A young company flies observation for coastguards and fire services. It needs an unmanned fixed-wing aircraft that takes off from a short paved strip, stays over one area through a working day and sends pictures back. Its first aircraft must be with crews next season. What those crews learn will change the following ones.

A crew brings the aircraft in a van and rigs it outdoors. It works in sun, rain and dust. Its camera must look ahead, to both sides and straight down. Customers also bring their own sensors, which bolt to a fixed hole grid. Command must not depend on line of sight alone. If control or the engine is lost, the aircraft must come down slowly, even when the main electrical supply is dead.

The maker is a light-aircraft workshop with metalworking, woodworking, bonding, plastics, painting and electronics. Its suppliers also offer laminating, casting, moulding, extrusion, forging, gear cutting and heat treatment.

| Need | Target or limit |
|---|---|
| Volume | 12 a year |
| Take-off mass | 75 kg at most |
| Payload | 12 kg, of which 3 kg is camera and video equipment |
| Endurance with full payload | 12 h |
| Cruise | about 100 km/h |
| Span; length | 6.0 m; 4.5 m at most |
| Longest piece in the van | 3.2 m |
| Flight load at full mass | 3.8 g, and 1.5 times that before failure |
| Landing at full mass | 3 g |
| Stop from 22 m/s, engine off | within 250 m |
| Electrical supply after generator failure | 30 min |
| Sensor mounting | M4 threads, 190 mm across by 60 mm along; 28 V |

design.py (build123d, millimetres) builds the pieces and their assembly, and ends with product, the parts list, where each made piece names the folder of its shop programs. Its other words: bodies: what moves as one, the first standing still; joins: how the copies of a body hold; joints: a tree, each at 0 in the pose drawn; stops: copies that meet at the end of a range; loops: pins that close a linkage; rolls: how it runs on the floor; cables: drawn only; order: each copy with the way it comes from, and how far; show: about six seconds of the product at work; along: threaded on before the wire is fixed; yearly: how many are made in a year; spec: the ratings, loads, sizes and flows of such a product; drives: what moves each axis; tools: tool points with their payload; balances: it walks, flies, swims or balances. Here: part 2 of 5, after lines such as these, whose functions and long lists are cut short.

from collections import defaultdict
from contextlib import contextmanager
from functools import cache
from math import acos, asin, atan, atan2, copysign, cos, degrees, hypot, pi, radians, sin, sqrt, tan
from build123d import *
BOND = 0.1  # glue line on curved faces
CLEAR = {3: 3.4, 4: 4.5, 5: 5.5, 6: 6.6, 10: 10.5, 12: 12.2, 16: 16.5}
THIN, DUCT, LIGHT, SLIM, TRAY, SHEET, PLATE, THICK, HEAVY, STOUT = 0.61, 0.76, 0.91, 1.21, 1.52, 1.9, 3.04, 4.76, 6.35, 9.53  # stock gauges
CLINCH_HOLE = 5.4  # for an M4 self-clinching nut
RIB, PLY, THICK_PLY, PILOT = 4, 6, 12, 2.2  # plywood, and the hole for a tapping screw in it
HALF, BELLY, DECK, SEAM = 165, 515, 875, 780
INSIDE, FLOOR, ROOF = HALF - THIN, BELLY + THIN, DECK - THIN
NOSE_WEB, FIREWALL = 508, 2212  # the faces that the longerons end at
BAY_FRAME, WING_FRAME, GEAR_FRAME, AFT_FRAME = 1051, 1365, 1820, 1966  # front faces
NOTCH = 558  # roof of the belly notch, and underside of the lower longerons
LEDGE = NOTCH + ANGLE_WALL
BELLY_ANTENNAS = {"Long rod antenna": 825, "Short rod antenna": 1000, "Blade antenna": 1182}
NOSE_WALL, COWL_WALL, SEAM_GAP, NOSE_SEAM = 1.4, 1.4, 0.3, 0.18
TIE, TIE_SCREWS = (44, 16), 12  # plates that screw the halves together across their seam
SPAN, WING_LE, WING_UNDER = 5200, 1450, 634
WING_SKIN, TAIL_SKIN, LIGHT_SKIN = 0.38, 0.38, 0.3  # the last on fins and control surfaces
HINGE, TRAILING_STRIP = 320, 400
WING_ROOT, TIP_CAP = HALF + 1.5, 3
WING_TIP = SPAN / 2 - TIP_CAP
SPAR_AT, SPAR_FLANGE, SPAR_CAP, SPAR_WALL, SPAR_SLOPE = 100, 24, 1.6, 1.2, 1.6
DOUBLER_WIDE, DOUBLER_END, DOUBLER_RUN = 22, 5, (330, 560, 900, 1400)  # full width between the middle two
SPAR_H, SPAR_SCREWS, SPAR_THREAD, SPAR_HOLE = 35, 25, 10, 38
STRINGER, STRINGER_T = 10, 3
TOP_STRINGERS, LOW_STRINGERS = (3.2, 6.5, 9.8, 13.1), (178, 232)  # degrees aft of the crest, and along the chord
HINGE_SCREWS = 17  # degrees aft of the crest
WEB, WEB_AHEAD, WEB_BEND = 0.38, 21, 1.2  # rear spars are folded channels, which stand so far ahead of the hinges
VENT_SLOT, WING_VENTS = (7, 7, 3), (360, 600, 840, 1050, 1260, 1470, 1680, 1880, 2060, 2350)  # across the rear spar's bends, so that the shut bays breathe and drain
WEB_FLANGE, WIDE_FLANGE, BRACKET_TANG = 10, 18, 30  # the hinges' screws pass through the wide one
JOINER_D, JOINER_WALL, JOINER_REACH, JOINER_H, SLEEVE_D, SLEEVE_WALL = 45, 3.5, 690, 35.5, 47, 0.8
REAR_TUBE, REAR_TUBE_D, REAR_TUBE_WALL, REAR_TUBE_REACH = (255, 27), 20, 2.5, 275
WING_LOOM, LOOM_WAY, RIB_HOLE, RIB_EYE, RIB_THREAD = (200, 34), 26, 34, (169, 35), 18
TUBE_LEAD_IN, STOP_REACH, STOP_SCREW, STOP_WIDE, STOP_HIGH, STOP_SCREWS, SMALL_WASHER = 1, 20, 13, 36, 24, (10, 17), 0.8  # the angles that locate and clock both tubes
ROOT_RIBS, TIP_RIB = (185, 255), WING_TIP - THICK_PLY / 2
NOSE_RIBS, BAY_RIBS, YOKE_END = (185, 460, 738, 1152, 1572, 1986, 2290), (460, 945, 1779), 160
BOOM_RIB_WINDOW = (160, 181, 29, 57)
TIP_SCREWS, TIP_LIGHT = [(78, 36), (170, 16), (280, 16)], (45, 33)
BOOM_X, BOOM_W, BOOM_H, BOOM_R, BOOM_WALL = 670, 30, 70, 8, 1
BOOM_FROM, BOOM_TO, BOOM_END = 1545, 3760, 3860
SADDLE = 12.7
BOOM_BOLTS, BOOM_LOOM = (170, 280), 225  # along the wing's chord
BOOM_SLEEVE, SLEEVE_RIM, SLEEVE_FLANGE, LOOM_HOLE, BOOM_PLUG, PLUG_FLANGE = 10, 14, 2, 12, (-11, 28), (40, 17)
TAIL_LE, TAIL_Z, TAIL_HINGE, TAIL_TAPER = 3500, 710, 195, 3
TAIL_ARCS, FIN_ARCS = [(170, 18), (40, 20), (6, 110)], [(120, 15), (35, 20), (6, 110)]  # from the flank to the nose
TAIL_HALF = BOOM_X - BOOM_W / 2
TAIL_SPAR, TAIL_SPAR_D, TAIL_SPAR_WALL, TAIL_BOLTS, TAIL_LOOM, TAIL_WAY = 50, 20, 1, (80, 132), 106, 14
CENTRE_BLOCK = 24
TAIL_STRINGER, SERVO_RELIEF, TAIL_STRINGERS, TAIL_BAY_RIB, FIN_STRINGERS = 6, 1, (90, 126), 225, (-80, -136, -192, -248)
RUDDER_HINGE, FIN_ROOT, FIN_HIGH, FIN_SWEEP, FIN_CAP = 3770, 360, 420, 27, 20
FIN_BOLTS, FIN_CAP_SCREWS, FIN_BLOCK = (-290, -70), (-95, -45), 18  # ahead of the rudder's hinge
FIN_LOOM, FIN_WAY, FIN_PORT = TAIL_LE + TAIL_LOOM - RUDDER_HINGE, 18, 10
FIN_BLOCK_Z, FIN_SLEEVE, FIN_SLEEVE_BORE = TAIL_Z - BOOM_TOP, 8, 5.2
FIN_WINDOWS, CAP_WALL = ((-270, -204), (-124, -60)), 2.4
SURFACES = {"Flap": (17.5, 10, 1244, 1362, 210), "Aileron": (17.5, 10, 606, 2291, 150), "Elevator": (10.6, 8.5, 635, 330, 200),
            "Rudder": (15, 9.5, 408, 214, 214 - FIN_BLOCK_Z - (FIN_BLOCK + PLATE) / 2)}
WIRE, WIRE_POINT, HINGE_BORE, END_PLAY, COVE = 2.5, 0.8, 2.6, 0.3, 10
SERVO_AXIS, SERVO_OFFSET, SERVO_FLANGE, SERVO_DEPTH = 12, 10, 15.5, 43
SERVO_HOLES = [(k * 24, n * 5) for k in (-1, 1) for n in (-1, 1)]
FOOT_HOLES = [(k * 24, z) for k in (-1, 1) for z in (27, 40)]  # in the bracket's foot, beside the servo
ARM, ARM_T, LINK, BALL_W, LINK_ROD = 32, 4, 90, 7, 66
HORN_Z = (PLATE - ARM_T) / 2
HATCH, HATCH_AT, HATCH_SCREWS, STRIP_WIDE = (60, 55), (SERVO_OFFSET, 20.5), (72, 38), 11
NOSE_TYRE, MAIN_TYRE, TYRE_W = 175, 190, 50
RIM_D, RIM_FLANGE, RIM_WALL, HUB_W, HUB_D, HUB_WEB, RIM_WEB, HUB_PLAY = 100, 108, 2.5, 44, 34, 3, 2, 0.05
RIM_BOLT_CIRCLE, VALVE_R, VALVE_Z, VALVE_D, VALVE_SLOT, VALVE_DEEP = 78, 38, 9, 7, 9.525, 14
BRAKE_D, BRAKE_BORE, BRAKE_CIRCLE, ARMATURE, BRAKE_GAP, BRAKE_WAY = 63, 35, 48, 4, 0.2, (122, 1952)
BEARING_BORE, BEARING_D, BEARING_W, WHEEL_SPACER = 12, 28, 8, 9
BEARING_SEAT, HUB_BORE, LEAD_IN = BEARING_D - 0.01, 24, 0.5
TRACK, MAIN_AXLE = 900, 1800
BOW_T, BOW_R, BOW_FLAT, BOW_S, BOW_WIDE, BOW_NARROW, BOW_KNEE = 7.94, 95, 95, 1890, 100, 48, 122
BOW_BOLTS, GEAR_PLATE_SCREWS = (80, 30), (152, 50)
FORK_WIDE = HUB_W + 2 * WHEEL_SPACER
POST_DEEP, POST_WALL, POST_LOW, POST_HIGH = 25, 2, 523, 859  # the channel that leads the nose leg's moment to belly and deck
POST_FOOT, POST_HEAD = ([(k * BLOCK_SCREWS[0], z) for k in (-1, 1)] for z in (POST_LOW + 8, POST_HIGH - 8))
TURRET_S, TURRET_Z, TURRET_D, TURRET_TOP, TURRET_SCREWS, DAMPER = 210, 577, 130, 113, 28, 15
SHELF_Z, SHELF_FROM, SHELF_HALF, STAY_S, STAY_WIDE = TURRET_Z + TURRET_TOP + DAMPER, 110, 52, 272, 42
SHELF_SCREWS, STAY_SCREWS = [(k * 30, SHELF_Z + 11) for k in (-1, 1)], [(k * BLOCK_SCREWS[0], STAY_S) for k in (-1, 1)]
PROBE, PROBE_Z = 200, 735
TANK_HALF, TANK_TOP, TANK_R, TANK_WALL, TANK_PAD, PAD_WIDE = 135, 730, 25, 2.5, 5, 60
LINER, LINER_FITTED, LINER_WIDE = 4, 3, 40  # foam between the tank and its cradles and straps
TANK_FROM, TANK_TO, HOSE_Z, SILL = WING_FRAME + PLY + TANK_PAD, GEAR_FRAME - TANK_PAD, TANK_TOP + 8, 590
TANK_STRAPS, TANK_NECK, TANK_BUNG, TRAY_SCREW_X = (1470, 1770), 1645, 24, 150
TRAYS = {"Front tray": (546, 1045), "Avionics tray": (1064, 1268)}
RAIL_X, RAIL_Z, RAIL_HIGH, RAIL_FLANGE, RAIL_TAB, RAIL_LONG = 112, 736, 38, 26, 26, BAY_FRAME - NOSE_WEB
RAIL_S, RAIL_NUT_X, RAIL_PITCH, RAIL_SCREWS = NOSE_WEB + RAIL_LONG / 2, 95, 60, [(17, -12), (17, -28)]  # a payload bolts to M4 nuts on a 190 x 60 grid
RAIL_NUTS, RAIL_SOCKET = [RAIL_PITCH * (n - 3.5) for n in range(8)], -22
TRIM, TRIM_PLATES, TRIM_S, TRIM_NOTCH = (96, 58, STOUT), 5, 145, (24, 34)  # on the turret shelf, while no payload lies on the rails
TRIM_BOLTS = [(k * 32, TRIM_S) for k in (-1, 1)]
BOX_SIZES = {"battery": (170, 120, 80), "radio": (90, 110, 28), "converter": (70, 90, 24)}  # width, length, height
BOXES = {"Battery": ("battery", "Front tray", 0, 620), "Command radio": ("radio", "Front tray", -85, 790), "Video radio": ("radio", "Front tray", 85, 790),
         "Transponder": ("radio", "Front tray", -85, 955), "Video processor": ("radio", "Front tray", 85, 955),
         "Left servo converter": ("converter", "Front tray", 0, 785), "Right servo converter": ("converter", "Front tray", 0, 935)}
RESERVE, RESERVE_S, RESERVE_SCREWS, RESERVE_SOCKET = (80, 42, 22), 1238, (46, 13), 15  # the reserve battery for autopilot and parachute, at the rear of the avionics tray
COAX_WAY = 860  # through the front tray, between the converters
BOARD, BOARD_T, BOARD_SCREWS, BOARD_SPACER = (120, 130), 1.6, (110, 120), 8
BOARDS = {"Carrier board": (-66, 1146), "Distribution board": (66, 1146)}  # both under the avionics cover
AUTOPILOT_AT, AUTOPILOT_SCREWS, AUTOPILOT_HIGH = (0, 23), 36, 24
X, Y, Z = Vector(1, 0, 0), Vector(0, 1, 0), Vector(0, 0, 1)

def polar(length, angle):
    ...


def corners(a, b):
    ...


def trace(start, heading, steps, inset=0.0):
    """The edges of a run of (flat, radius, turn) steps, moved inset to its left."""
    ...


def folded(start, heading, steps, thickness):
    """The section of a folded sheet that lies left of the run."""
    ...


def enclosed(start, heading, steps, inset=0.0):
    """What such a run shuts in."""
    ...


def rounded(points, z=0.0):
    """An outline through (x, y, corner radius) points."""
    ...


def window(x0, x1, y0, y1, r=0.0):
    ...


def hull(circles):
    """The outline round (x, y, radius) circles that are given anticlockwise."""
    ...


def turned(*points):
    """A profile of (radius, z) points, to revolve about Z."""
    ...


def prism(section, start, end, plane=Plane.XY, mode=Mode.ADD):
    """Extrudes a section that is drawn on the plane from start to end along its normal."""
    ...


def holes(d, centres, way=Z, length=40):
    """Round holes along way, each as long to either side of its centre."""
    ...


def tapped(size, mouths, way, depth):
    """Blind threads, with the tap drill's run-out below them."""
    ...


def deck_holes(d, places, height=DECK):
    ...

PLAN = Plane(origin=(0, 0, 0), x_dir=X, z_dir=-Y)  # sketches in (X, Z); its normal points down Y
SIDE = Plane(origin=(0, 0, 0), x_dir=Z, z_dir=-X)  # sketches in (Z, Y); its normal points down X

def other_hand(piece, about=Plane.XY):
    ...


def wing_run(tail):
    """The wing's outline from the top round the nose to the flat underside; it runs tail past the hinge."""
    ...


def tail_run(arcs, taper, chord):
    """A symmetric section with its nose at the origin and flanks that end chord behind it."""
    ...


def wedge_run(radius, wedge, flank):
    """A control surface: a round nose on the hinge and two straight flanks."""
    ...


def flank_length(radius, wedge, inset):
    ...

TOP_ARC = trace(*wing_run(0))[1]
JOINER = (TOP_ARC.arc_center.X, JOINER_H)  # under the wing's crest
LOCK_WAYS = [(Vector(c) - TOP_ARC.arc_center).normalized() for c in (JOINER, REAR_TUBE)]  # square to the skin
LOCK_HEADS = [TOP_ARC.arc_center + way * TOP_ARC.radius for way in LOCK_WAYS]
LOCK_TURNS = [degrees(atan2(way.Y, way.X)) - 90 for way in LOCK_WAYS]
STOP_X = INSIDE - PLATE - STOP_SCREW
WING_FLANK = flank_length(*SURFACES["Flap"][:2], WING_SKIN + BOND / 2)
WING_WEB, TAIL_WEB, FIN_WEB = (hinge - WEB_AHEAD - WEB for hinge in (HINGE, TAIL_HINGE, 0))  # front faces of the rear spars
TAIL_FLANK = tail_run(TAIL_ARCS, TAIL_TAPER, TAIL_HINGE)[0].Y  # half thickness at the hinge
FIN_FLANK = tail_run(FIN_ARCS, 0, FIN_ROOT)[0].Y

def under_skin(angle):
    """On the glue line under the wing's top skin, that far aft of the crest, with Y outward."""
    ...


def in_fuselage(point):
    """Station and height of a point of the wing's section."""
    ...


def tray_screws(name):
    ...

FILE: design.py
@cache
def make_seam_tie():
    with BuildPart() as tie:
        with BuildSketch():
            RectangleRounded(*TIE, 3)
        extrude(amount=TRAY / 2, both=True)
        holes(CLINCH_HOLE, [(k * TIE_SCREWS, 0) for k in (-1, 1)])
    return tie.part


@cache
def make_belly_scoop():
    """Leads air into the rear bay; it stands on its rim, with its mouth toward -Y."""
    with BuildPart() as scoop:
        prism(Face(rounded([(-16, 0, 0), (46, 0, 0), (46, 1.2, 0), (6, 26, 14), (-16, 26, 0)])), -18, 18, Plane.YZ)
        prism(Face(rounded([(-17, -1, 0), (38, -1, 0), (4, 22, 11), (-17, 22, 0)])), -14, 14, Plane.YZ, Mode.SUBTRACT)
    return scoop.part


@cache
def make_turret_shelf():
    bend, rear = 2 * TRAY, NOSE_WEB - SHEET
    level, post = rear - SHELF_FROM - 2 * bend, PROBE_Z - SHELF_Z + 14
    with BuildPart() as shelf:
        prism(window(-SHELF_HALF + bend, SHELF_HALF - bend, SHELF_FROM + bend, rear - bend), -SHELF_Z - TRAY, -SHELF_Z, PLAN)
        prism(folded((SHELF_FROM, SHELF_Z + post), -90, [(post - bend, bend, 90), (level, bend, 90), (20 - bend, 0, 0)], TRAY), -40, 40, SIDE)
        prism(folded((-SHELF_HALF, SHELF_Z + 24), -90, [(24 - bend, bend, 90), (2 * (SHELF_HALF - bend), bend, 90), (24 - bend, 0, 0)], TRAY), SHELF_FROM + 12, rear - 12)
        prism(window(-28, 28, 305, 470, 20), -SHELF_Z - 5, -SHELF_Z + 1, PLAN, Mode.SUBTRACT)
        deck_holes(CLEAR[4], [(x, TURRET_S + s) for x, s in corners(TURRET_SCREWS, TURRET_SCREWS)], SHELF_Z)
        deck_holes(30, [(0, TURRET_S)], SHELF_Z)
        deck_holes(CLEAR[5], TRIM_BOLTS, SHELF_Z)
        holes(CLEAR[10], [(0, PROBE_Z, SHELF_FROM)])
        deck_holes(CLINCH_HOLE, STAY_SCREWS, SHELF_Z)
        holes(CLINCH_HOLE, [(*p, rear) for p in SHELF_SCREWS], Z, 10)
    return shelf.part


@cache
def make_shelf_stay():  # hangs the turret from the top of the nose frame
    bend, flat, rear = 2 * TRAY, 20, NOSE_WEB - SHEET
    start = Vector(STAY_S - flat / 2, SHELF_Z + TRAY)
    run = Vector(rear, POST_HIGH + 2) - start - Vector(flat + bend, flat + bend)
    slope = degrees(atan2(run.Y, run.X))
    with BuildPart() as stay:
        prism(folded(start, 0, [(flat, bend, slope), (run.length, bend, 90 - slope), (flat, 0, 0)], TRAY), -STAY_WIDE / 2, STAY_WIDE / 2, SIDE)
        deck_holes(CLEAR[4], STAY_SCREWS, start.Y)
        holes(CLINCH_HOLE, [(*p, rear) for p in POST_HEAD], Z, 10)
    return stay.part


def box_screws(kind):
    width, length, _ = BOX_SIZES[kind]
    return corners(width / 2 - 8, length / 2 + 6)


def tray(name):
    first, last = TRAYS[name]
    boxes = [(kind, x, s) for kind, on, x, s in BOXES.values() if on == name]
    boards = list(BOARDS.values()) if name == "Avionics tray" else []
    with BuildPart() as plate:
        with BuildSketch():
            add(window(-TRAY_SCREW_X - 7, TRAY_SCREW_X + 7, first, last, 6))
            for (wide, long), at in [*((BOX_SIZES[kind][:2], at) for kind, *at in boxes if kind != "battery"), *(((BOARD[0] - 10, BOARD[1] - 6), at) for at in boards)]:
                with Locations(tuple(at)):
                    RectangleRounded(wide - 16, long - 16, 12, mode=Mode.SUBTRACT)
            cuts = [*(window(-30, 30, s - 6, s + 18, 8) for s in (COAX_WAY, BELLY_ANTENNAS["Short rod antenna"])), window(-60, 60, 580, 660, 12), *(window(k * 98, k * 135, 580, 700, 12) for k in (-1, 1))]
            for cut in [window(-5, 5, 1170, 1194, 4), *(window(k * 60, k * 136, 1222, 1256, 12) for k in (-1, 1))] if boards else cuts:
                add(cut, mode=Mode.SUBTRACT)
        extrude(amount=TRAY / 2, both=True)
        holes(CLEAR[4], tray_screws(name))
        holes(3, [(x + u, s + v) for kind, x, s in boxes for u, v in box_screws(kind)] + [(x + u, s + v) for x, s in boards for u, v in corners(BOARD_SCREWS[0] / 2, BOARD_SCREWS[1] / 2)])
        if boards:
            holes(3, [(x, RESERVE_S + s) for x, s in corners(*RESERVE_SCREWS)])
    return plate.part


@cache
def make_front_tray():
    return tray("Front tray")


@cache
def make_avionics_tray():
    return tray("Avionics tray")


@cache
def make_payload_rail():
    """Spans the front bay from nose frame to bay frame; X points outward from its web, and its top lies at Y = 0."""
    bend, half = 2 * SHEET, RAIL_LONG / 2
    tab = RAIL_TAB + SHEET - bend
    with BuildPart() as rail:
        prism(folded((RAIL_TAB, half), 180, [(tab, bend, 90), (RAIL_LONG - 2 * bend, bend, 90), (tab, 0, 0)], SHEET), bend + 1, RAIL_HIGH, PLAN)
        prism(folded((0, -RAIL_HIGH), 90, [(RAIL_HIGH - bend, bend, 90), (RAIL_FLANGE - bend, 0, 0)], SHEET), 2 * bend - half, half - 2 * bend)
        holes(CLINCH_HOLE, [(*p, k * half) for p in RAIL_SCREWS for k in (-1, 1)], Z, 10)
        deck_holes(CLINCH_HOLE, [(RAIL_NUT_X - RAIL_X, z) for z in RAIL_NUTS], 0)
        holes(CLEAR[16], [(0, RAIL_SOCKET, 0)], X, 10)
    return rail.part


@cache
def make_trim_weight():  # notched for the probe's nut and hose
    with BuildPart() as weight:
        with BuildSketch():
            RectangleRounded(*TRIM[:2], 4)
            with Locations((0, -TRIM[1] / 2)):
                RectangleRounded(TRIM_NOTCH[0], 2 * TRIM_NOTCH[1], 6, mode=Mode.SUBTRACT)
        extrude(amount=TRIM[2] / 2, both=True)
        holes(CLEAR[5], [(x, 0) for x, _ in TRIM_BOLTS])
    return weight.part


def tank_body(inset):
    """The tank with its two tunnels for the wing tubes, inset from its skin."""
    with BuildPart() as body:
        prism(window(TANK_FROM + inset, TANK_TO - inset, FLOOR + TANK_PAD + inset, TANK_TOP - inset), inset - TANK_HALF, TANK_HALF - inset, SIDE)
        fillet(body.edges(), TANK_R - inset)
        for centre, d in ((JOINER, JOINER_D + 12), (REAR_TUBE, REAR_TUBE_D + 16)):
            holes(d + 2 * inset, [(0, *in_fuselage(centre)[::-1])], X, 2 * HALF)
        fillet([e for e in body.edges().filter_by(GeomType.CIRCLE) if e.is_closed], 9 - inset)
    return body.part


@cache
def make_fuel_tank():  # holds 20 litres under its air space
    with BuildPart() as tank:
        add(tank_body(0))
        add(tank_body(TANK_WALL), mode=Mode.SUBTRACT)
        deck_holes(TANK_BUNG, [(0, TANK_NECK)], TANK_TOP)
    return tank.part


@cache
def make_tank_pad():
    with BuildPart() as pad:
        with BuildSketch():
            RectangleRounded(2 * (TANK_HALF - TANK_R), PAD_WIDE, 6)
        extrude(amount=TANK_PAD)
    return pad.part


@cache
def make_tank_cradle():  # hangs the tank from the longerons
    bend, foot, r = 2 * TRAY, 17, TANK_R + LINER_FITTED
    leg = LEDGE + TRAY - bend - FLOOR - TANK_PAD - TANK_R
    steps = [(foot, bend, 90), (leg, r, -90), (2 * (TANK_HALF - TANK_R), r, -90), (leg, bend, 90), (foot, 0, 0)]
    with BuildPart() as cradle:
        prism(folded((TANK_HALF + LINER_FITTED + bend + foot, LEDGE + TRAY), 180, steps, TRAY), -20, 20)
        deck_holes(CLEAR[4], [(k * TRAY_SCREW_X, 0) for k in (-1, 1)], LEDGE)
    return cradle.part


@cache
def make_tank_strap():
    r, bend, foot = TANK_R + LINER_FITTED + LIGHT, 1.5, 18
    leg = TANK_TOP - TANK_R - LEDGE - TRAY - LIGHT - bend
    steps = [(foot, bend, -90), (leg, r, 90), (2 * (TANK_HALF - TANK_R), r, 90), (leg, bend, -90), (foot, 0, 0)]
    with BuildPart() as strap:
        prism(folded((TANK_HALF + LINER_FITTED + LIGHT + bend + foot, LEDGE + TRAY + LIGHT), 180, steps, LIGHT), -12, 12)
        deck_holes(CLEAR[4], [(k * TRAY_SCREW_X, 0) for k in (-1, 1)], LEDGE)
    return strap.part


def board(more):
    with BuildPart() as pcb:
        with BuildSketch():
            RectangleRounded(*BOARD, 3)
        extrude(amount=BOARD_T)
        holes(3.2, corners(BOARD_SCREWS[0] / 2, BOARD_SCREWS[1] / 2) + more)
    return pcb.part


AUTOPILOT_HOLES = [(AUTOPILOT_AT[0] + x, AUTOPILOT_AT[1] + y) for x, y in corners(AUTOPILOT_SCREWS / 2, AUTOPILOT_SCREWS / 2)]


@cache
def make_carrier_board():
    return board(AUTOPILOT_HOLES)


@cache
def make_distribution_board():
    return board([])


# ---------------------------------------------------------------- control surfaces and their servo hatches


def servo_seat(kind):
    """Where a surface's servo hatch lies on the skin, under the servo's axis and in the plane of its arm."""
    radius, _, _, middle, _ = SURFACES[kind]
    hinge, depth, slope = {"Elevator": ((TAIL_HINGE, 0), TAIL_FLANK * cos(radians(TAIL_TAPER)), TAIL_TAPER), "Rudder": ((0, 0), FIN_FLANK, 0)}.get(kind, ((HINGE, radius), radius, 0))
    return Pos(*hinge, middle - HORN_Z) * Rot(0, 0, slope) * Pos(-sqrt(LINK**2 - (depth - SERVO_AXIS) ** 2), -depth, 0)


HATCH_HOLES = [(HATCH_AT[0] + x, HATCH_AT[1] + z) for x, z in corners(HATCH_SCREWS[0] / 2, HATCH_SCREWS[1] / 2)]


def hatch_opening(seat):
    """Cuts a skin for a servo, its cover's screws and the horn."""
    plane = Plane(seat * PLAN.location)
    prism(window(*(at + k * size / 2 for at, size in zip(HATCH_AT, HATCH) for k in (-1, 1)), 3), -2, 1, plane, Mode.SUBTRACT)
    holes(CLEAR[3], [plane.from_local_coords(p) for p in HATCH_HOLES], plane.z_dir, 4)
    prism(window(LINK - WEB_AHEAD + 0.5, LINK + 5, -4, 3, 1), -2, 1, plane, Mode.SUBTRACT)


def surface_skin(kind):
    """Rolled round the nose; the flanks are laser-welded together along the trailing edge."""
    radius, wedge, length, _, slots = SURFACES[kind]
    slot = PLATE / 2 + END_PLAY
    with BuildPart() as skin:
        prism(folded(*wedge_run(radius, wedge, flank_length(radius, wedge, LIGHT_SKIN + BOND / 2)), LIGHT_SKIN), -length / 2, length / 2)
        for z in (-slots, slots):
            prism(window(-2 * radius, 5, -2 * radius, 2 * radius), z - slot, z + slot, mode=Mode.SUBTRACT)
        lip = Vector(28, 0).rotate(Axis.Z, wedge)
        prism(Face(Wire.make_polygon([(0, 0), polar(2 * radius, 210), lip + polar(2 * radius, wedge - 90), lip + polar(radius / 2, wedge - 90)])), -slot, slot, mode=Mode.SUBTRACT)
    return skin.part


@cache
def make_flap():
    return surface_skin("Flap")


@cache
def make_aileron():
    return surface_skin("Aileron")


@cache
def make_elevator():
    return surface_skin("Elevator")


@cache
def make_rudder():
    return surface_skin("Rudder")


def surface_rib(kind):
    radius, wedge = SURFACES[kind][:2]
    with BuildPart() as rib:
        with BuildSketch():
            add(enclosed(*wedge_run(radius, wedge, flank_length(radius, wedge, 2.5)), LIGHT_SKIN + BOND))
        extrude(amount=TRAY / 2, both=True)
        holes(HINGE_BORE, [(0, 0)])
        prism(hull([(1.1 * radius, 0, 0.5 * radius), (2.8 * radius, 0, 0.22 * radius)]), -TRAY, TRAY, mode=Mode.SUBTRACT)
    return rib.part


@cache
def make_flap_rib():  # also in the ailerons
    return surface_rib("Flap")


@cache
def make_elevator_rib():
    return surface_rib("Elevator")


@cache
def make_rudder_rib():
    return surface_rib("Rudder")


@cache
def make_horn():
    with BuildPart() as horn:
        with BuildSketch():
            add(hull([(0, 0, 7), (0, -ARM, 4.5), (20, 0, 3)]))
        extrude(amount=PLATE / 2, both=True)
        holes(HINGE_BORE + 0.3, [(0, 0)])
        holes(3, [(0, -ARM)])
    return horn.part


BRACKET_SCREW = -WEB_AHEAD - WEB - BRACKET_TANG / 2


@cache
def make_hinge_bracket():  # passes through the rear spar, and is screwed and bonded to a rib
    shoulder = -WEB_AHEAD - WEB
    with BuildPart() as bracket:
        with BuildSketch():
            add(window(shoulder - BRACKET_TANG, shoulder, -7, 7, 1.5))
            add(window(shoulder - 2, 0, -4.5, 4.5))
            Circle(4.5)
        extrude(amount=PLATE / 2, both=True)
        holes(HINGE_BORE, [(0, 0)])
        holes(3, [(BRACKET_SCREW, 0)])
    return bracket.part


def wire(length):
    with BuildPart() as rod:
        Cylinder(WIRE / 2, length)
        chamfer(rod.edges().filter_by(GeomType.CIRCLE), WIRE_POINT)
    return rod.part


FLAP_ENDS = [SURFACES["Flap"][3] + k * (SURFACES["Flap"][2] / 2 + 2) for k in (-1, 1)]
WING_HINGES = sorted([*FLAP_ENDS, *(SURFACES[kind][3] + k * SURFACES[kind][4] for kind in ("Flap", "Aileron") for k in (-1, 1))])
TAIL_HINGES = sorted(n * SURFACES["Elevator"][3] + k * SURFACES["Elevator"][4] for n in (-1, 1) for k in (-1, 1))
FIN_HINGES = [HEAVY + PLATE / 2, *(SURFACES["Rudder"][3] + k * SURFACES["Rudder"][4] for k in (-1, 1))]
HATCH_SIDES = {kind: [SURFACES[kind][3] - HORN_Z + HATCH_AT[1] + k * (HATCH[1] + RIB + 1) / 2 for k in (-1, 1)] for kind in SURFACES}

HATCH_RIBS = [HATCH_SIDES[kind][0] for kind in ("Flap", "Aileron")]  # stiffen the skin at the servos
COVE_FROM = FLAP_ENDS[0] - PLATE / 2  # where the fixed trailing edge ends
SLOT_HINGES = [z for z in WING_HINGES if z not in FLAP_ENDS]
WING_RIBS = [*BAY_RIBS, *(z - (PLATE + RIB) / 2 for z in WING_HINGES), *HATCH_RIBS]
WING_MIDDLE, YOKE_Z = (WING_ROOT + WING_TIP) / 2, ROOT_RIBS[0] + (THICK_PLY + SADDLE) / 2
STRINGER_RUNS = {"Inner stringer": (ROOT_RIBS[1] + THICK_PLY / 2, BOOM_X - SADDLE / 2), "Outer stringer": (BOOM_X + SADDLE / 2, BAY_RIBS[-1] + RIB / 2)}


@cache
def make_wing_hinge_wire():
    return wire(WING_TIP - COVE_FROM - 0.2)


@cache
def make_elevator_hinge_wire():
    return wire(2 * TAIL_HALF - 0.4)


@cache
def make_rudder_hinge_wire():
    return wire(FIN_HIGH - 0.4)


@cache
def make_servo_cover():
    with BuildPart() as plate:
        with BuildSketch():
            with Locations(HATCH_AT):
                RectangleRounded(HATCH[0] + 24, HATCH[1] + 16, 5)
            SlotOverall(38, ARM_T + 2, mode=Mode.SUBTRACT)
        extrude(amount=LIGHT / 2, both=True)
        holes(CLEAR[3], HATCH_HOLES + [(SERVO_OFFSET + x, z) for x, z in FOOT_HOLES])
    return plate.part


def nut_strip(length):
    with BuildPart() as strip:
        with BuildSketch():
            RectangleRounded(STRIP_WIDE, length, 2)
        extrude(amount=SHEET / 2, both=True)
        holes(3, [(0, k * HATCH_SCREWS[1] / 2) for k in (-1, 1)])
    return strip.part


@cache
def make_nut_strip():
    return nut_strip(HATCH[1] - 7)


@cache
def make_hatch_rail():  # let into the ribs on both sides of a tail servo
    return nut_strip(HATCH[1] + 2 * RIB + 3)


def rail_notches(kind, skin):
    seat = servo_seat(kind)
    with Locations(*(Pos(0, 0, -seat.position.Z) * seat * Pos(HATCH_AT[0] + k * HATCH_SCREWS[0] / 2, 0) for k in (-1, 1))):
        Box(STRIP_WIDE + 2 * BOND, 2 * (skin + SHEET), 2 * RIB, mode=Mode.SUBTRACT)


@cache
def make_servo_bracket():
    bend = 2 * SHEET
    with BuildPart() as bracket:
        prism(folded((SERVO_FLANGE, SERVO_AXIS + 9), -90, [(SERVO_AXIS + 9 - bend, bend, 90), (SERVO_DEPTH + 2 - SERVO_FLANGE - bend, 0, 0)], SHEET), -28, 28, SIDE)
        prism(window(-20.3, 20.3, -1, 30), 0, SERVO_FLANGE + bend + 1.5, mode=Mode.SUBTRACT)
        holes(3, [(x, SERVO_AXIS + y, SERVO_FLANGE) for x, y in SERVO_HOLES], Z, 8)
        holes(3, [(x, 0, z) for x, z in FOOT_HOLES], Y, 8)
    return bracket.part


# ---------------------------------------------------------------- wing


HINGE_WAY = polar(1, 90 - HINGE_SCREWS)
HINGE_HEADS = [TOP_ARC.arc_center + HINGE_WAY * TOP_ARC.radius + Z * (z + k * HATCH_SCREWS[1] / 2) for z in SLOT_HINGES for k in (-1, 1)]
SPAR_BOLTS = [(k * SPAR_SCREWS, z) for z in (YOKE_Z, BOOM_X) for k in (-1, 1)]
SPAR_HOLES = [z for z in range(805, 2560, 55) if min(abs(z - rib) for rib in (*WING_RIBS, *NOSE_RIBS, WING_MIDDLE)) > SPAR_HOLE / 2 + 14]


@cache
def make_left_wing_skin():
    """Slid on sprung open along its trailing edge, clear of the glue, and closed in a cradle by straps over the ribs and bars over spars and stringers: nothing presses on an open bay."""
    radius, wedge = SURFACES["Flap"][:2]
    lip, out = wing_run(-COVE)[0], 90 - 2 * wedge
    cove = Face(Wire.make_polygon([(HINGE - COVE, -1), (HINGE + 120, -1), (HINGE + 120, 60), lip + polar(3, out), lip - polar(3, out), (HINGE - COVE, 3)]))
    with BuildPart() as skin:
        prism(folded(*wing_run(WING_FLANK), WING_SKIN), WING_ROOT, WING_TIP)
        prism(cove, COVE_FROM, WING_TIP + 1, mode=Mode.SUBTRACT)
        for kind in ("Flap", "Aileron"):
            hatch_opening(servo_seat(kind))
        for head, way in zip(LOCK_HEADS, LOCK_WAYS):
            holes(CLEAR[5], [head + Z * z for z in ROOT_RIBS], way, 4)
        holes(CLEAR[6], [(c, 0, BOOM_X) for c in BOOM_BOLTS], Y, 4)
        holes(LOOM_HOLE, [(BOOM_LOOM, 0, BOOM_X)], Y, 4)
        holes(CLEAR[3], HINGE_HEADS, HINGE_WAY, 4)
    return skin.part


@cache
def make_right_wing_skin():
    return other_hand(make_left_wing_skin())


def spar_top(x):
    """The glue line under the top skin, which the main spar's flange follows."""
    return x, TOP_ARC.arc_center.Y + sqrt((TOP_ARC.radius - WING_SKIN - BOND) ** 2 - (x - TOP_ARC.arc_center.X) ** 2)


SPAR_FLOOR, SPAR_ROOF = WING_SKIN + BOND + SPAR_CAP, spar_top(SPAR_AT)[1] - SPAR_CAP  # the flanges' inner faces, at the web
SPAR_INSIDE = [(SPAR_AT, SPAR_FLOOR - SPAR_CAP), *((SPAR_AT + x, y) for x, y in ((SPAR_FLANGE, SPAR_FLOOR - SPAR_CAP), (SPAR_FLANGE, SPAR_FLOOR), (SPAR_WALL, SPAR_FLOOR),
               (SPAR_WALL, SPAR_ROOF), (SPAR_FLANGE, SPAR_ROOF + (SPAR_FLANGE - SPAR_WALL) * tan(radians(SPAR_SLOPE)))))]


@cache
def make_left_main_spar():
    crown = [spar_top(SPAR_AT + SPAR_FLANGE * share) for share in (1, 0.5, 0)]
    with BuildPart() as spar:
        with BuildSketch(Plane.XY.offset(WING_ROOT)):
            with BuildLine():
                Polyline(crown[-1], *SPAR_INSIDE, crown[0])
                ThreePointArc(*crown)
            make_face()
        extrude(amount=WING_TIP - WING_ROOT, dir=Z)
        holes(LOOM_HOLE, [(SPAR_AT, SPAR_H, WING_MIDDLE)], X, 6)  # for the tip light's leads
        holes(CLEAR[5], [(SPAR_AT, SPAR_H + y, z) for y, z in SPAR_BOLTS], X, 6)
        holes(SPAR_HOLE, [(SPAR_AT, SPAR_H, z) for z in SPAR_HOLES], X, 6)
    return spar.part


@cache
def make_right_main_spar():
    return other_hand(make_left_main_spar())


@cache
def make_spar_doubler():  # bonded inside each of the spar's flanges, and tapered as the moment falls
    edge = zip((DOUBLER_END, DOUBLER_WIDE, DOUBLER_WIDE, DOUBLER_END), DOUBLER_RUN)
    with BuildPart() as doubler:
        with BuildSketch():
            Polygon((0, DOUBLER_RUN[0]), *edge, (0, DOUBLER_RUN[-1]), align=None)
        extrude(amount=SHEET / 2, both=True)
    return doubler.part


def flanges(kind):
    """A rear spar's lower and upper flange: its outer corner, its slope toward the hinge, and its width."""
    if kind == "wing":
        touch, aft = under_skin(HINGE_SCREWS).position, WING_WEB + WEB
        return (Vector(aft, WING_SKIN + BOND), 0, WEB_FLANGE), (Vector(aft, touch.Y - (aft - touch.X) * tan(radians(HINGE_SCREWS))), -HINGE_SCREWS, WIDE_FLANGE)
    web, half, taper = (TAIL_WEB, TAIL_WEB_HALF, TAIL_TAPER) if kind == "tail" else (FIN_WEB, FIN_INSIDE, 0)
    return tuple((Vector(web + WEB, k * half), -k * taper, WEB_FLANGE) for k in (-1, 1))


def rear_spar(kind, first, last, hinges, level):
    """A channel that is open forward, with a slot for each hinge bracket."""
    (low, rise, under), (high, fall, over) = flanges(kind)
    turns = 90 - rise, 90 + fall
    a, b = (WEB_BEND * tan(radians(turn / 2)) for turn in turns)
    prism(folded(low - polar(under, rise), rise, [(under - a, WEB_BEND, turns[0]), (high.Y - low.Y - a - b, WEB_BEND, turns[1]), (over - b, 0, 0)], WEB), first, last)
    with Locations(*((low.X, level, z) for z in hinges)):
        Box(4 * WEB, 9.3, PLATE + 0.3, mode=Mode.SUBTRACT)


def flange_reliefs(kind):
    """Lets a rib into its rear spar."""
    for corner, slope, wide in flanges(kind):
        with Locations(Pos(corner) * Rot(0, 0, slope)):
            Box(2 * wide + 1, 2 * (WEB + BOND), 2 * FIN_BLOCK, mode=Mode.SUBTRACT)
            Cylinder(2 * WEB_BEND, 2 * FIN_BLOCK, mode=Mode.SUBTRACT)


def wing_inside(first, last):
    with BuildSketch() as section:
        add(enclosed(*wing_run(WING_FLANK - 12), WING_SKIN + BOND))
        add(window(first, last, -1, 99), mode=Mode.INTERSECT)
    return section.sketch


@cache
def make_left_wing_rear_spar():
    with BuildPart() as spar:
        rear_spar("wing", WING_ROOT, WING_TIP, WING_HINGES, SURFACES["Flap"][0])
        holes(CLEAR[3], HINGE_HEADS, HINGE_WAY, 4)
        with Locations(*(Pos(corner + Z * z) * Rot(0, 0, slope) for corner, slope, _ in flanges("wing") for z in WING_VENTS)):
            Box(*VENT_SLOT, mode=Mode.SUBTRACT)
    return spar.part


@cache
def make_right_wing_rear_spar():
    return other_hand(make_left_wing_rear_spar())


@cache
def make_nose_rib():
    with BuildPart() as rib:
        extrude(wing_inside(-9, SPAR_AT), amount=RIB / 2, both=True)
        holes(RIB_HOLE, [TIP_LIGHT])
        holes(LOOM_WAY, [(SPAR_AT - 20, SPAR_H)])
    return rib.part


@cache
def make_tip_nose_rib():
    with BuildPart() as rib:
        extrude(wing_inside(-9, SPAR_AT), amount=THICK_PLY / 2, both=True)
        holes(RIB_HOLE, [TIP_LIGHT])
        holes(PILOT, TIP_SCREWS[:1])
    return rib.part


def between_spars():
    with BuildSketch() as section:
        add(wing_inside(SPAR_AT + SPAR_WALL, WING_WEB))
        for low, high in ((-1, SPAR_FLOOR + SHEET + BOND), (SPAR_ROOF - SHEET - BOND, 99)):
            add(window(SPAR_AT, SPAR_AT + SPAR_FLANGE + 0.5, low, high), mode=Mode.SUBTRACT)
        with Locations(JOINER):
            Circle(SLEEVE_D / 2 + BOND, mode=Mode.SUBTRACT)
        add(window(SPAR_AT, JOINER[0], JOINER_H - 16, JOINER_H + 16), mode=Mode.SUBTRACT)
        with Locations(WING_LOOM):
            Circle(LOOM_WAY / 2, mode=Mode.SUBTRACT)
    return section.sketch


@cache
def make_wing_rib():
    with BuildPart() as rib:
        with BuildSketch():
            add(between_spars())
            with Locations(*map(under_skin, TOP_STRINGERS), *((c, WING_SKIN + BOND) for c in LOW_STRINGERS)):
                Rectangle(STRINGER_T + 2 * BOND, 2 * STRINGER, mode=Mode.SUBTRACT)
            with Locations(under_skin(HINGE_SCREWS)):
                Rectangle(STRIP_WIDE + 3, 2 * (WEB + SHEET), mode=Mode.SUBTRACT)
        extrude(amount=RIB / 2, both=True)
        flange_reliefs("wing")
        holes(CLEAR[3], [(HINGE + BRACKET_SCREW, SURFACES["Flap"][0])])
        holes(LOOM_WAY, [REAR_TUBE])
        holes(REAR_TUBE_D, [RIB_EYE])
    return rib.part


def stringer(run, deep=STRINGER):
    with BuildPart() as strip:
        Box(run[1] - run[0], deep, STRINGER_T)
    return strip.part


@cache
def make_inner_stringer():  # parts the skin into panels 30 wide
    return stringer(STRINGER_RUNS["Inner stringer"])


@cache
def make_outer_stringer():
    return stringer(STRINGER_RUNS["Outer stringer"])


def spar_threads():
    tapped(5, [(SPAR_AT + SPAR_WALL, SPAR_H + k * SPAR_SCREWS, 0) for k in (-1, 1)], X, SPAR_THREAD)


@cache
def make_sleeve_yoke():  # bolted to the spar like the boom rib: the two hand the wing's moment to the joiner
    with BuildPart() as yoke:
        with BuildSketch():
            add(between_spars())
            add(window(0, YOKE_END, -1, SPAR_ROOF + 4, 16), mode=Mode.INTERSECT)
        extrude(amount=SADDLE / 2, both=True)
        spar_threads()
    return yoke.part


@cache
def make_tip_rib():
    with BuildPart() as rib:
        extrude(between_spars(), amount=THICK_PLY / 2, both=True)
        flange_reliefs("wing")
        holes(RIB_HOLE, [REAR_TUBE])
        holes(PILOT, TIP_SCREWS[1:])
    return rib.part


@cache
def make_root_rib():
    with BuildPart() as rib:
        extrude(between_spars(), amount=THICK_PLY / 2, both=True)
        flange_reliefs("wing")
        holes(REAR_TUBE_D + 0.3, [REAR_TUBE])
        holes(REAR_TUBE_D, [RIB_EYE])
        for head, way in zip(LOCK_HEADS, LOCK_WAYS):
            holes(CLEAR[5], [head], way, 50)
    return rib.part


@cache
def make_boom_rib():
    with BuildPart() as rib:
        with BuildSketch():
            add(between_spars())
            add(window(WING_LOOM[0], BOOM_LOOM + 22, -20, WING_LOOM[1] + 12, 10), mode=Mode.SUBTRACT)
            add(window(*BOOM_RIB_WINDOW, 8), mode=Mode.SUBTRACT)
        extrude(amount=SADDLE / 2, both=True)
        flange_reliefs("wing")
        tapped(6, [(c, WING_SKIN + BOND, 0) for c in BOOM_BOLTS], Y, RIB_THREAD)
        spar_threads()
    return rib.part


@cache
def make_trailing_rib():
    with BuildPart() as rib:
        extrude(wing_inside(WING_WEB + WEB, TRAILING_STRIP), amount=RIB / 2, both=True)
    return rib.part


@cache
def make_trailing_strip():  # the skin's two edges are bonded to it
    with BuildPart() as strip:
        with BuildSketch():
            add(enclosed(*wing_run(WING_FLANK - 3), WING_SKIN + BOND))
            add(window(TRAILING_STRIP, HINGE + 120, -1, 99), mode=Mode.INTERSECT)
        extrude(amount=(COVE_FROM - WING_ROOT) / 2, both=True)
    return strip.part


def tube(d, wall, length):
    with BuildSketch() as ring:
        Circle(d / 2)
        Circle(d / 2 - wall, mode=Mode.SUBTRACT)
    extrude(ring.sketch, amount=length / 2, both=True)


SLEEVE_Z = (WING_ROOT + JOINER_REACH + 2) / 2


@cache
def make_joiner_sleeve():
    with BuildPart() as sleeve:
        tube(SLEEVE_D, SLEEVE_WALL, JOINER_REACH + 2 - WING_ROOT)
        holes(CLEAR[5], [(0, SLEEVE_D / 2, z - SLEEVE_Z) for z in ROOT_RIBS], Y, 10)
    return sleeve.part


def cross_tube(d, wall, reach, turn):
    with BuildPart() as cross:
        tube(d, wall, 2 * reach)
        chamfer(cross.edges().filter_by(GeomType.CIRCLE).group_by(SortBy.RADIUS)[-1], TUBE_LEAD_IN)
        holes(5, [(0, d / 2, k * z) for z in ROOT_RIBS for k in (-1, 1)], Y, 12)
        holes(4, [polar(d / 2, 90 - turn) + Z * STOP_X], polar(1, 90 - turn), 12)
    return cross.part


@cache
def make_wing_joiner():
    return cross_tube(JOINER_D, JOINER_WALL, JOINER_REACH, LOCK_TURNS[0])


@cache
def make_rear_tube():
    return cross_tube(REAR_TUBE_D, REAR_TUBE_WALL, REAR_TUBE_REACH, LOCK_TURNS[1])


@cache
def make_tip_cap():
    with BuildPart() as cap:
        with BuildSketch():
            add(enclosed(*wing_run(WING_FLANK - 4)))
        extrude(amount=TIP_CAP / 2, both=True)
        holes(CLEAR[3], TIP_SCREWS)
        holes(CLEAR[10], [TIP_LIGHT])
    return cap.part


# ---------------------------------------------------------------- booms and tail

BOOM_STATIONS = [*(WING_LE + c for c in BOOM_BOLTS), *(RUDDER_HINGE + c for c in FIN_BOLTS)]
LOOM_STATIONS, SLEEVE_HOLE = (WING_LE + BOOM_LOOM, RUDDER_HINGE + FIN_LOOM), BOOM_SLEEVE + 0.2


def boom_section(inset=0.0, z=0.0):
    """About the middle of the boom's top."""
    w, r = BOOM_W / 2 - inset, BOOM_R - inset
    return Face(rounded([(-w, inset - BOOM_H, r), (w, inset - BOOM_H, r), (w, -inset, r), (-w, -inset, r)], z))


@cache
def make_boom():
    with BuildPart() as boom:
        prism(boom_section(), BOOM_FROM, BOOM_TO)
        prism(boom_section(BOOM_WALL), BOOM_FROM, BOOM_TO, mode=Mode.SUBTRACT)
        deck_holes(CLEAR[6], [(0, s) for s in BOOM_STATIONS], 0)
        deck_holes(SLEEVE_HOLE, [(0, s) for s in BOOM_STATIONS], -BOOM_H)
        deck_holes(LOOM_HOLE, [(0, s) for s in LOOM_STATIONS], 0)
    return boom.part


@cache
def make_boom_sleeve():  # keeps a bolt from crushing the boom
    r, high = BOOM_SLEEVE / 2, BOOM_H - BOOM_WALL
    with BuildPart() as sleeve:
        revolve(turned((CLEAR[6] / 2, -SLEEVE_FLANGE), (SLEEVE_RIM / 2, -SLEEVE_FLANGE), (SLEEVE_RIM / 2, 0), (r, 0), (r, high - LEAD_IN), (r - LEAD_IN, high), (CLEAR[6] / 2, high)), Axis.Z)
    return sleeve.part


@cache
def make_boom_saddle():
    with BuildPart() as saddle:
        with BuildSketch():
            with Locations((BOOM_LOOM - 12, 0)):
                SlotOverall(200, 26)
            with Locations((BOOM_LOOM, 0)):
                SlotOverall(76, PLUG_FLANGE[1] + 1, mode=Mode.SUBTRACT)
            with Locations((BOOM_BOLTS[0] - 30, 0)):
                SlotOverall(40, PLUG_FLANGE[1] + 1, mode=Mode.SUBTRACT)
        extrude(amount=SADDLE / 2, both=True)
        holes(CLEAR[6], [(c, 0) for c in BOOM_BOLTS])
    return saddle.part


def boom_cap(ends, hollow):
    """A fairing on a spigot, through (distance, half width, depth) rows; its hollow ends at a row of its own."""
    def section(z, w, deep, inset):
        r = min(BOOM_R, w * 0.8) - inset
        return Face(rounded([(inset - w, inset - deep, r), (w - inset, inset - deep, r), (w - inset, -inset, r), (inset - w, -inset, r)], z))

    with BuildPart() as cap:
        loft([boom_section(), *(section(*row, 0) for row in ends)], ruled=True)
        prism(boom_section(BOOM_WALL + 0.15), -12, 0)
        prism(boom_section(CAP_WALL), -12, 0, mode=Mode.SUBTRACT)
        loft([boom_section(CAP_WALL), section(*hollow, CAP_WALL)], ruled=True, mode=Mode.SUBTRACT)
    return cap.part


@cache
def make_boom_nose():
    return boom_cap([(4, 14.8, 69), (16, 13.5, 60), (32, 10, 42), (44, 5, 20)], (36, 5, 32))


@cache
def make_boom_tail():
    return boom_cap([(14, BOOM_W / 2 - 0.2, BOOM_H), (BOOM_END - BOOM_TO, 1.5, BOOM_H)], (88, 3.4, BOOM_H))


@cache
def make_tailplane_skin():
    with BuildPart() as skin:
        prism(folded(*tail_run(TAIL_ARCS, TAIL_TAPER, TAIL_HINGE - COVE + 2), TAIL_SKIN), -TAIL_HALF, TAIL_HALF)
        hatch_opening(servo_seat("Elevator"))
        split(bisect_by=Plane.XY, keep=Keep.TOP)
        mirror(about=Plane.XY)
    return skin.part


def tail_rib_section():
    with BuildSketch() as section:
        add(enclosed(*tail_run(TAIL_ARCS, TAIL_TAPER, TAIL_HINGE), TAIL_SKIN + BOND))
        add(window(-1, TAIL_WEB, -30, 30), mode=Mode.INTERSECT)
        with Locations((TAIL_SPAR, 0)):
            Circle(TAIL_SPAR_D / 2 + BOND, mode=Mode.SUBTRACT)
        with Locations((TAIL_LOOM, 0)):
            Circle(TAIL_WAY / 2, mode=Mode.SUBTRACT)
    return section.sketch


def tail_seat(x, side):
    """On the glue line of the tailplane's upper or lower flank, with Y outward."""
    return Pos(x, side * (TAIL_FLANK + (TAIL_HINGE - x) * tan(radians(TAIL_TAPER)))) * Rot(0, 0, 90 - side * (90 + TAIL_TAPER)) * Pos(0, -TAIL_SKIN - BOND)


def stringer_notches(seats):
    with Locations(*seats):
        Box(STRINGER_T + 2 * BOND, 2 * TAIL_STRINGER, 2 * RIB, mode=Mode.SUBTRACT)


@cache
def make_tail_rib():
    with BuildPart() as rib:
        extrude(tail_rib_section(), amount=RIB / 2, both=True)
        flange_reliefs("tail")
        stringer_notches(tail_seat(x, k) for x in TAIL_STRINGERS for k in (-1, 1))
        rail_notches("Elevator", TAIL_SKIN)
        holes(CLEAR[3], [(TAIL_HINGE + BRACKET_SCREW, 0)])
        holes(TAIL_WAY, [(TAIL_SPAR / 2, 0)])
    return rib.part


TAIL_RUNS = {"Upper tail stringer": (HEAVY - TAIL_HALF, TAIL_HALF - HEAVY), "Middle tail stringer": (-HATCH_SIDES["Elevator"][0] - RIB / 2, HATCH_SIDES["Elevator"][0] + RIB / 2),
             "Outer tail stringer": (HATCH_SIDES["Elevator"][1] - RIB / 2, TAIL_HALF - HEAVY)}


@cache
def make_upper_tail_stringer():  # relieved over both servos
    with BuildPart() as strip:
        add(stringer(TAIL_RUNS["Upper tail stringer"], TAIL_STRINGER))
        with Locations(*((k * sum(HATCH_SIDES["Elevator"]) / 2, -TAIL_STRINGER / 2) for k in (-1, 1))):
            Box(HATCH[1] - 5, 2 * SERVO_RELIEF, 2 * STRINGER_T, mode=Mode.SUBTRACT)
    return strip.part


@cache
def make_middle_tail_stringer():  # underneath, between the hatches
    return stringer(TAIL_RUNS["Middle tail stringer"], TAIL_STRINGER)


@cache
def make_outer_tail_stringer():
    return stringer(TAIL_RUNS["Outer tail stringer"], TAIL_STRINGER)


@cache
def make_tail_end_rib():
    with BuildPart() as rib:
        extrude(tail_rib_section(), amount=HEAVY / 2, both=True)
        flange_reliefs("tail")
        holes(5, [(c, 0) for c in TAIL_BOLTS])
        prism(hull([(14, 0, 5), (27, 0, 8.5)]), -9, 9, mode=Mode.SUBTRACT)
        prism(window(TAIL_BOLTS[1] + 9, TAIL_WEB - 5, -7, 7, 6), -9, 9, mode=Mode.SUBTRACT)
    return rib.part


@cache
def make_tail_spar():
    with BuildPart() as spar:
        tube(TAIL_SPAR_D, TAIL_SPAR_WALL, 2 * TAIL_HALF - 1)
    return spar.part


TAIL_WEB_HALF = TAIL_FLANK + WEB_AHEAD * tan(radians(TAIL_TAPER)) - TAIL_SKIN - BOND


@cache
def make_tail_rear_spar():
    with BuildPart() as spar:
        rear_spar("tail", -TAIL_HALF, TAIL_HALF, TAIL_HINGES, 0)
    return spar.part


@cache
def make_elevator_centre():
    radius, wedge = SURFACES["Elevator"][:2]
    with BuildPart() as block:
        with BuildSketch():
            add(enclosed(*wedge_run(radius, wedge, flank_length(radius, wedge, 0.7))))
            add(window(-WEB_AHEAD, 0, 0.8 - radius, radius - 0.8))
        extrude(amount=CENTRE_BLOCK / 2, both=True)
        holes(WIRE + 0.3, [(0, 0)])
    return block.part


def fin_edge(z):
    """Where the fin's leading edge lies at that height."""
    return z * tan(radians(FIN_SWEEP)) - FIN_ROOT


@cache
def make_right_fin_skin():
    swept = Plane(origin=(-FIN_ROOT, 0, 0), x_dir=X.rotate(Axis.Y, FIN_SWEEP), z_dir=Z.rotate(Axis.Y, FIN_SWEEP))
    with BuildPart() as skin:
        prism(folded(*tail_run(FIN_ARCS, 0, FIN_ROOT), LIGHT_SKIN), -10, 2 * FIN_HIGH, swept)
        prism(window(-FIN_ROOT - 9, -COVE, -30, 30), SEAM_GAP, FIN_HIGH - BOND, mode=Mode.INTERSECT)
        hatch_opening(servo_seat("Rudder"))
        holes(CLEAR[5], [(TAIL_LE + c - RUDDER_HINGE, 0, FIN_BLOCK_Z) for c in TAIL_BOLTS], Y)
        holes(TAIL_WAY, [(FIN_LOOM, -FIN_FLANK, FIN_BLOCK_Z)], Y, 4)  # wider than the port in the plywood, which keeps the lead off its edge
    return skin.part


@cache
def make_left_fin_skin():
    return other_hand(make_right_fin_skin(), Plane.XZ)


FIN_INSIDE = FIN_FLANK - LIGHT_SKIN - BOND
FIN_RIBS = {"Fin root rib": (HEAVY / 2, HEAVY), "Fin block": (FIN_BLOCK_Z, FIN_BLOCK), "Fin rib": (FIN_HINGES[2] - (PLATE + RIB) / 2, RIB), "Fin top rib": (FIN_HIGH - THICK_PLY / 2, THICK_PLY),
            "Fin lower hatch rib": (HATCH_SIDES["Rudder"][0], RIB), "Fin upper hatch rib": (HATCH_SIDES["Rudder"][1], RIB)}
FIN_RUNS = {"Fin root stringer": (HEAVY, FIN_BLOCK_Z - FIN_BLOCK / 2),
            **{f"Fin {name} stringer": (FIN_BLOCK_Z + FIN_BLOCK / 2, FIN_RIBS[rib][0] + RIB / 2) for name, rib in (("short", "Fin lower hatch rib"), ("long", "Fin rib"))}}
FIN_SEATS = {"Fin root stringer": [(x, k) for x in FIN_STRINGERS for k in (-1, 1)],  # along the chord, and the side: the hatch is on -1
             "Fin short stringer": [(FIN_STRINGERS[0], -1), (FIN_STRINGERS[2], -1), (FIN_STRINGERS[2], 1)],
             "Fin long stringer": [(FIN_STRINGERS[0], 1), (FIN_STRINGERS[1], -1), (FIN_STRINGERS[1], 1)]}


def fin_seat(x, side):
    return Pos(x, side * FIN_INSIDE) * Rot(0, 0, 90 - 90 * side)


def fin_rib_blank(name):
    middle, thick = FIN_RIBS[name]
    edge = fin_edge(middle + thick / 2)
    step, narrow = FIN_WEB - WEB_FLANGE - 1, FIN_INSIDE - WEB - BOND  # where it enters the rear spar
    side = [(edge + 6, 4, 2), (edge + 24, 11, 20), (edge + 52, FIN_INSIDE, 20), (step - 6, FIN_INSIDE, 0), (step, narrow, 10), (FIN_WEB, narrow, WEB_BEND)]
    prism(Face(rounded([*((x, -y, r) for x, y, r in side), *side[::-1]])), -thick / 2, thick / 2)
    if seats := [fin_seat(*seat) for kind, (first, last) in FIN_RUNS.items() if first < middle < last for seat in FIN_SEATS[kind]]:
        stringer_notches(seats)


@cache
def make_fin_root_rib():
    with BuildPart() as rib:
        fin_rib_blank("Fin root rib")
        prism(window(FIN_BOLTS[0] + 12, FIN_BOLTS[1] - 12, -10, 10, 7), -9, 9, mode=Mode.SUBTRACT)
        prism(hull([(FIN_BOLTS[0] - 48, 0, 5), (FIN_BOLTS[0] - 20, 0, 8)]), -9, 9, mode=Mode.SUBTRACT)
        holes(6, [(c, 0) for c in FIN_BOLTS])
    return rib.part


@cache
def make_fin_block():
    with BuildPart() as rib:
        fin_rib_blank("Fin block")
        holes(FIN_WAY, [(FIN_LOOM, 0)])
        holes(CLEAR[3], [(BRACKET_SCREW, 0)])
        for first, last in FIN_WINDOWS:
            prism(window(first, last, -FIN_WAY / 2, FIN_WAY / 2, FIN_WAY / 2 - 1), -FIN_BLOCK, FIN_BLOCK, mode=Mode.SUBTRACT)
        holes(FIN_PORT, [(FIN_LOOM, 0)], Y)
        holes(FIN_SLEEVE + 2 * BOND, [(TAIL_LE + c - RUDDER_HINGE, 0) for c in TAIL_BOLTS], Y)
    return rib.part


@cache
def make_fin_sleeve():  # takes a tail bolt's clamp off the plywood, and sets the tailplane's incidence
    return spacer(FIN_SLEEVE_BORE, FIN_SLEEVE, 2 * (FIN_FLANK - LIGHT_SKIN))


@cache
def make_fin_rib():
    with BuildPart() as rib:
        fin_rib_blank("Fin rib")
        holes(CLEAR[3], [(BRACKET_SCREW, 0)])
        holes(FIN_WAY, [(x + 26, 0) for x in FIN_STRINGERS[:2]])
    return rib.part


def fin_hatch_rib(name):
    with BuildPart() as rib:
        fin_rib_blank(name)
        rail_notches("Rudder", LIGHT_SKIN)
        holes(FIN_WAY, [(x, 0) for x in (FIN_LOOM, FIN_STRINGERS[0] + 18, FIN_STRINGERS[0] - 18)])
    return rib.part


@cache
def make_fin_lower_hatch_rib():
    return fin_hatch_rib("Fin lower hatch rib")


@cache
def make_fin_upper_hatch_rib():
    return fin_hatch_rib("Fin upper hatch rib")


@cache
def make_fin_root_stringer():
    return stringer(FIN_RUNS["Fin root stringer"], TAIL_STRINGER)


@cache
def make_fin_short_stringer():
    return stringer(FIN_RUNS["Fin short stringer"], TAIL_STRINGER)


@cache
def make_fin_long_stringer():
    return stringer(FIN_RUNS["Fin long stringer"], TAIL_STRINGER)


@cache
def make_fin_top_rib():
    with BuildPart() as rib:
        fin_rib_blank("Fin top rib")
        holes(PILOT, [(c, 0) for c in FIN_CAP_SCREWS])
    return rib.part


@cache
def make_fin_rear_spar():
    with BuildPart() as spar:
        rear_spar("fin", 0, FIN_HIGH, FIN_HINGES, 0)
    return spar.part


@cache
def make_fin_cap():
    radius, wedge = SURFACES["Rudder"][:2]
    tail = radius / sin(radians(wedge))

    def section(z, half):
        edge = fin_edge(FIN_HIGH + z) + (FIN_FLANK - half)
        side = [(edge, half * 0.5, half * 0.35), (edge + 42, half, 60), (2, half, 60), (tail - 2, 0.7, 0)]
        return Face(rounded([*((x, -y, r) for x, y, r in side), *side[::-1]], z))

    def hollow(z, half, last):
        edge = fin_edge(FIN_HIGH + z) + (FIN_FLANK - half) + 2 * CAP_WALL
        side = [(edge, half * 0.4, half * 0.25), (edge + 42, half, 40), (2, half, 40), (last, 0.8, 0)]
        return Face(rounded([*((x, -y, r) for x, y, r in side), *side[::-1]], z))

    with BuildPart() as cap:
        loft([section(FIN_CAP * z, FIN_FLANK * half) for z, half in ((0, 1), (0.4, 0.92), (0.8, 0.66), (1, 0.38))])
        loft([hollow(*row) for row in ((0, 12.6, 70), (8, 11.4, 68), (14, 8, 60), (17.6, 4, 45))], ruled=True, mode=Mode.SUBTRACT)
        with Locations(*((c, 0) for c in (*FIN_CAP_SCREWS, 0))):  # bosses for the screws, and over the hinge wire
            Cylinder(5.2, FIN_CAP - 2, align=(Align.CENTER, Align.CENTER, Align.MIN))
        holes(CLEAR[3], [(c, 0) for c in FIN_CAP_SCREWS], Z, 3 * FIN_CAP)
        holes(6.5, [(c, 0, FIN_CAP) for c in FIN_CAP_SCREWS], Z, 2 * (FIN_CAP - 4))
    return cap.part


# ---------------------------------------------------------------- landing gear

BOW_TOP, PAD_X = NOTCH - THICK, TRACK / 2 - HUB_W / 2 - WHEEL_SPACER
BOW_RUN, BOW_DROP = PAD_X - BOW_FLAT - BOW_R, BOW_TOP - BOW_KNEE - BOW_R
BOW_SLOPE = degrees(atan2(BOW_DROP, BOW_RUN))
BOW_HOLES = [(x, BOW_S + ds) for x, ds in corners(*BOW_BOLTS)]
RIM_BOLTS = [polar(RIM_BOLT_CIRCLE / 2, 30 + 60 * k) for k in range(6)]
ARMATURE_SCREWS, BRAKE_SCREWS = [polar(BRAKE_CIRCLE / 2, 60 + 120 * k) for k in range(3)], [polar(BRAKE_CIRCLE / 2, angle) for angle in (45, 135)]
BRAKE_LONG = WHEEL_SPACER + HUB_W / 2 - HUB_WEB

@cache
def make_main_gear_bow():
    top = ((0, BOW_TOP), 180, [(BOW_FLAT, BOW_R, BOW_SLOPE)])
    shoulder, heading, leg = trace(*top)[-1] @ 1, 180 + BOW_SLOPE, hypot(BOW_RUN, BOW_DROP)
    along = Plane(origin=shoulder, x_dir=polar(1, heading), z_dir=polar(-1, heading + 90))
    wide, narrow = [BOW_S + k * BOW_WIDE / 2 for k in (-1, 1)], [MAIN_AXLE + k * BOW_NARROW / 2 for k in (-1, 1)]
    with BuildPart() as bow:
        prism(folded(*top, BOW_T), *wide)
        prism(Face(Wire.make_polygon([(0, wide[0]), (leg, narrow[0]), (leg, narrow[1]), (0, wide[1])])), -BOW_T, 0, along)
        prism(folded(shoulder + polar(leg, heading), heading, [(0, BOW_R, 90 - BOW_SLOPE), (BOW_KNEE - MAIN_TYRE / 2 + 22, 0, 0)], BOW_T), *narrow)
        fillet(bow.edges().filter_by(Axis.X).group_by(Axis.Y)[0], 14)
        holes(CLEAR[12], [(-PAD_X, MAIN_TYRE / 2, MAIN_AXLE)], X)
        holes(CLEAR[4], [(-PAD_X, MAIN_TYRE / 2 + p.Y, MAIN_AXLE + p.X) for p in BRAKE_SCREWS], X)
        mirror(about=Plane.YZ)
        holes(CLEAR[6], [(x, BOW_TOP, s) for x, s in BOW_HOLES], Y)
    return bow.part


@cache
def make_gear_plate():
    with BuildPart() as plate:
        with BuildSketch():
            add(window(-INSIDE + 0.5, INSIDE - 0.5, GEAR_FRAME + PLY + BOND, AFT_FRAME - BOND, 3))
            with Locations((0, BOW_S)):
                RectangleRounded(124, BOW_WIDE - 12, 15, mode=Mode.SUBTRACT)
        extrude(amount=THICK / 2, both=True)
        holes(CLEAR[6], BOW_HOLES)
        holes(TAIL_WAY, [(k * BRAKE_WAY[0], BRAKE_WAY[1]) for k in (-1, 1)])
        holes(5, [(x, BOW_S + ds) for x, ds in corners(*GEAR_PLATE_SCREWS)])
    return plate.part


@cache
def make_backing_plate():
    with BuildPart() as plate:
        with BuildSketch():
            SlotCenterToCenter(2 * BOW_BOLTS[1], 22, rotation=90)
        extrude(amount=STOUT / 2, both=True)
        holes(6, [(0, k * BOW_BOLTS[1]) for k in (-1, 1)])
    return plate.part


def rim_run(side, web):
    """Half of the rim in section, from the split round the flange to the back of its web."""
    rim, flange, half = RIM_D / 2, RIM_FLANGE / 2, HUB_W / 2
    return [(r, side * z) for r, z in ((rim - LEAD_IN, 0), (rim, LEAD_IN), (rim, half - RIM_WALL), (flange, half - RIM_WALL), (flange, half), (rim - RIM_WALL, half), (rim - RIM_WALL, web))]


@cache
def make_wheel_hub():
    """Carries both bearings and the inner half of the rim; its boss centres the outer half."""
    boss, half, seat = (HUB_D - HUB_PLAY) / 2, HUB_W / 2, HUB_W / 2 - BEARING_W
    bore = [(HUB_BORE / 2, seat), (BEARING_SEAT / 2, seat), (BEARING_SEAT / 2, half - LEAD_IN), (BEARING_SEAT / 2 + LEAD_IN, half)]
    with BuildPart() as hub:
        revolve(turned(*bore, (boss - LEAD_IN, half), (boss, half - LEAD_IN), (boss, 0), *rim_run(-1, HUB_WEB), (boss, -HUB_WEB), (boss, -half), *((r, -z) for r, z in bore[::-1])), Axis.Z)
        holes(CLEAR[4], RIM_BOLTS)
        holes(CLEAR[3], ARMATURE_SCREWS)
    return hub.part


@cache
def make_rim_half():
    """Bolted to the hub with the tyre between them; slotted for the tube's valve."""
    with BuildPart() as rim:
        revolve(turned(*rim_run(1, RIM_WEB), (HUB_D / 2, RIM_WEB), (HUB_D / 2, LEAD_IN), (HUB_D / 2 + LEAD_IN, 0)), Axis.Z)
        holes(CLEAR[4], RIM_BOLTS)
        holes(CLEAR[3], ARMATURE_SCREWS)
        with BuildSketch():
            SlotCenterPoint((RIM_D / 2, 0), (VALVE_R, 0), VALVE_SLOT)
        extrude(amount=VALVE_DEEP, mode=Mode.SUBTRACT)
    return rim.part


def spacer(bore, outside, length):
    with BuildPart() as ring:
        tube(outside, (outside - bore) / 2, length)
    return ring.part


SPACER_BORE, SPACER_D, PIVOT_BORE, PIVOT_PLAY, STRUT_SPACER = BEARING_BORE + 0.2, 16, 5.2, 0.06, (19, 22)


@cache
def make_bearing_spacer():
    return spacer(SPACER_BORE, SPACER_D, HUB_W - 2 * BEARING_W)


@cache
def make_wheel_spacer():
    return spacer(SPACER_BORE, SPACER_D, WHEEL_SPACER)


AXLE_D, AXLE_THREAD, AXLE_SEAT, AXLE_STUD, RELIEF, RELIEF_D = BEARING_BORE - 0.01, 10, FORK_WIDE - 1, 15, 3, 7.6
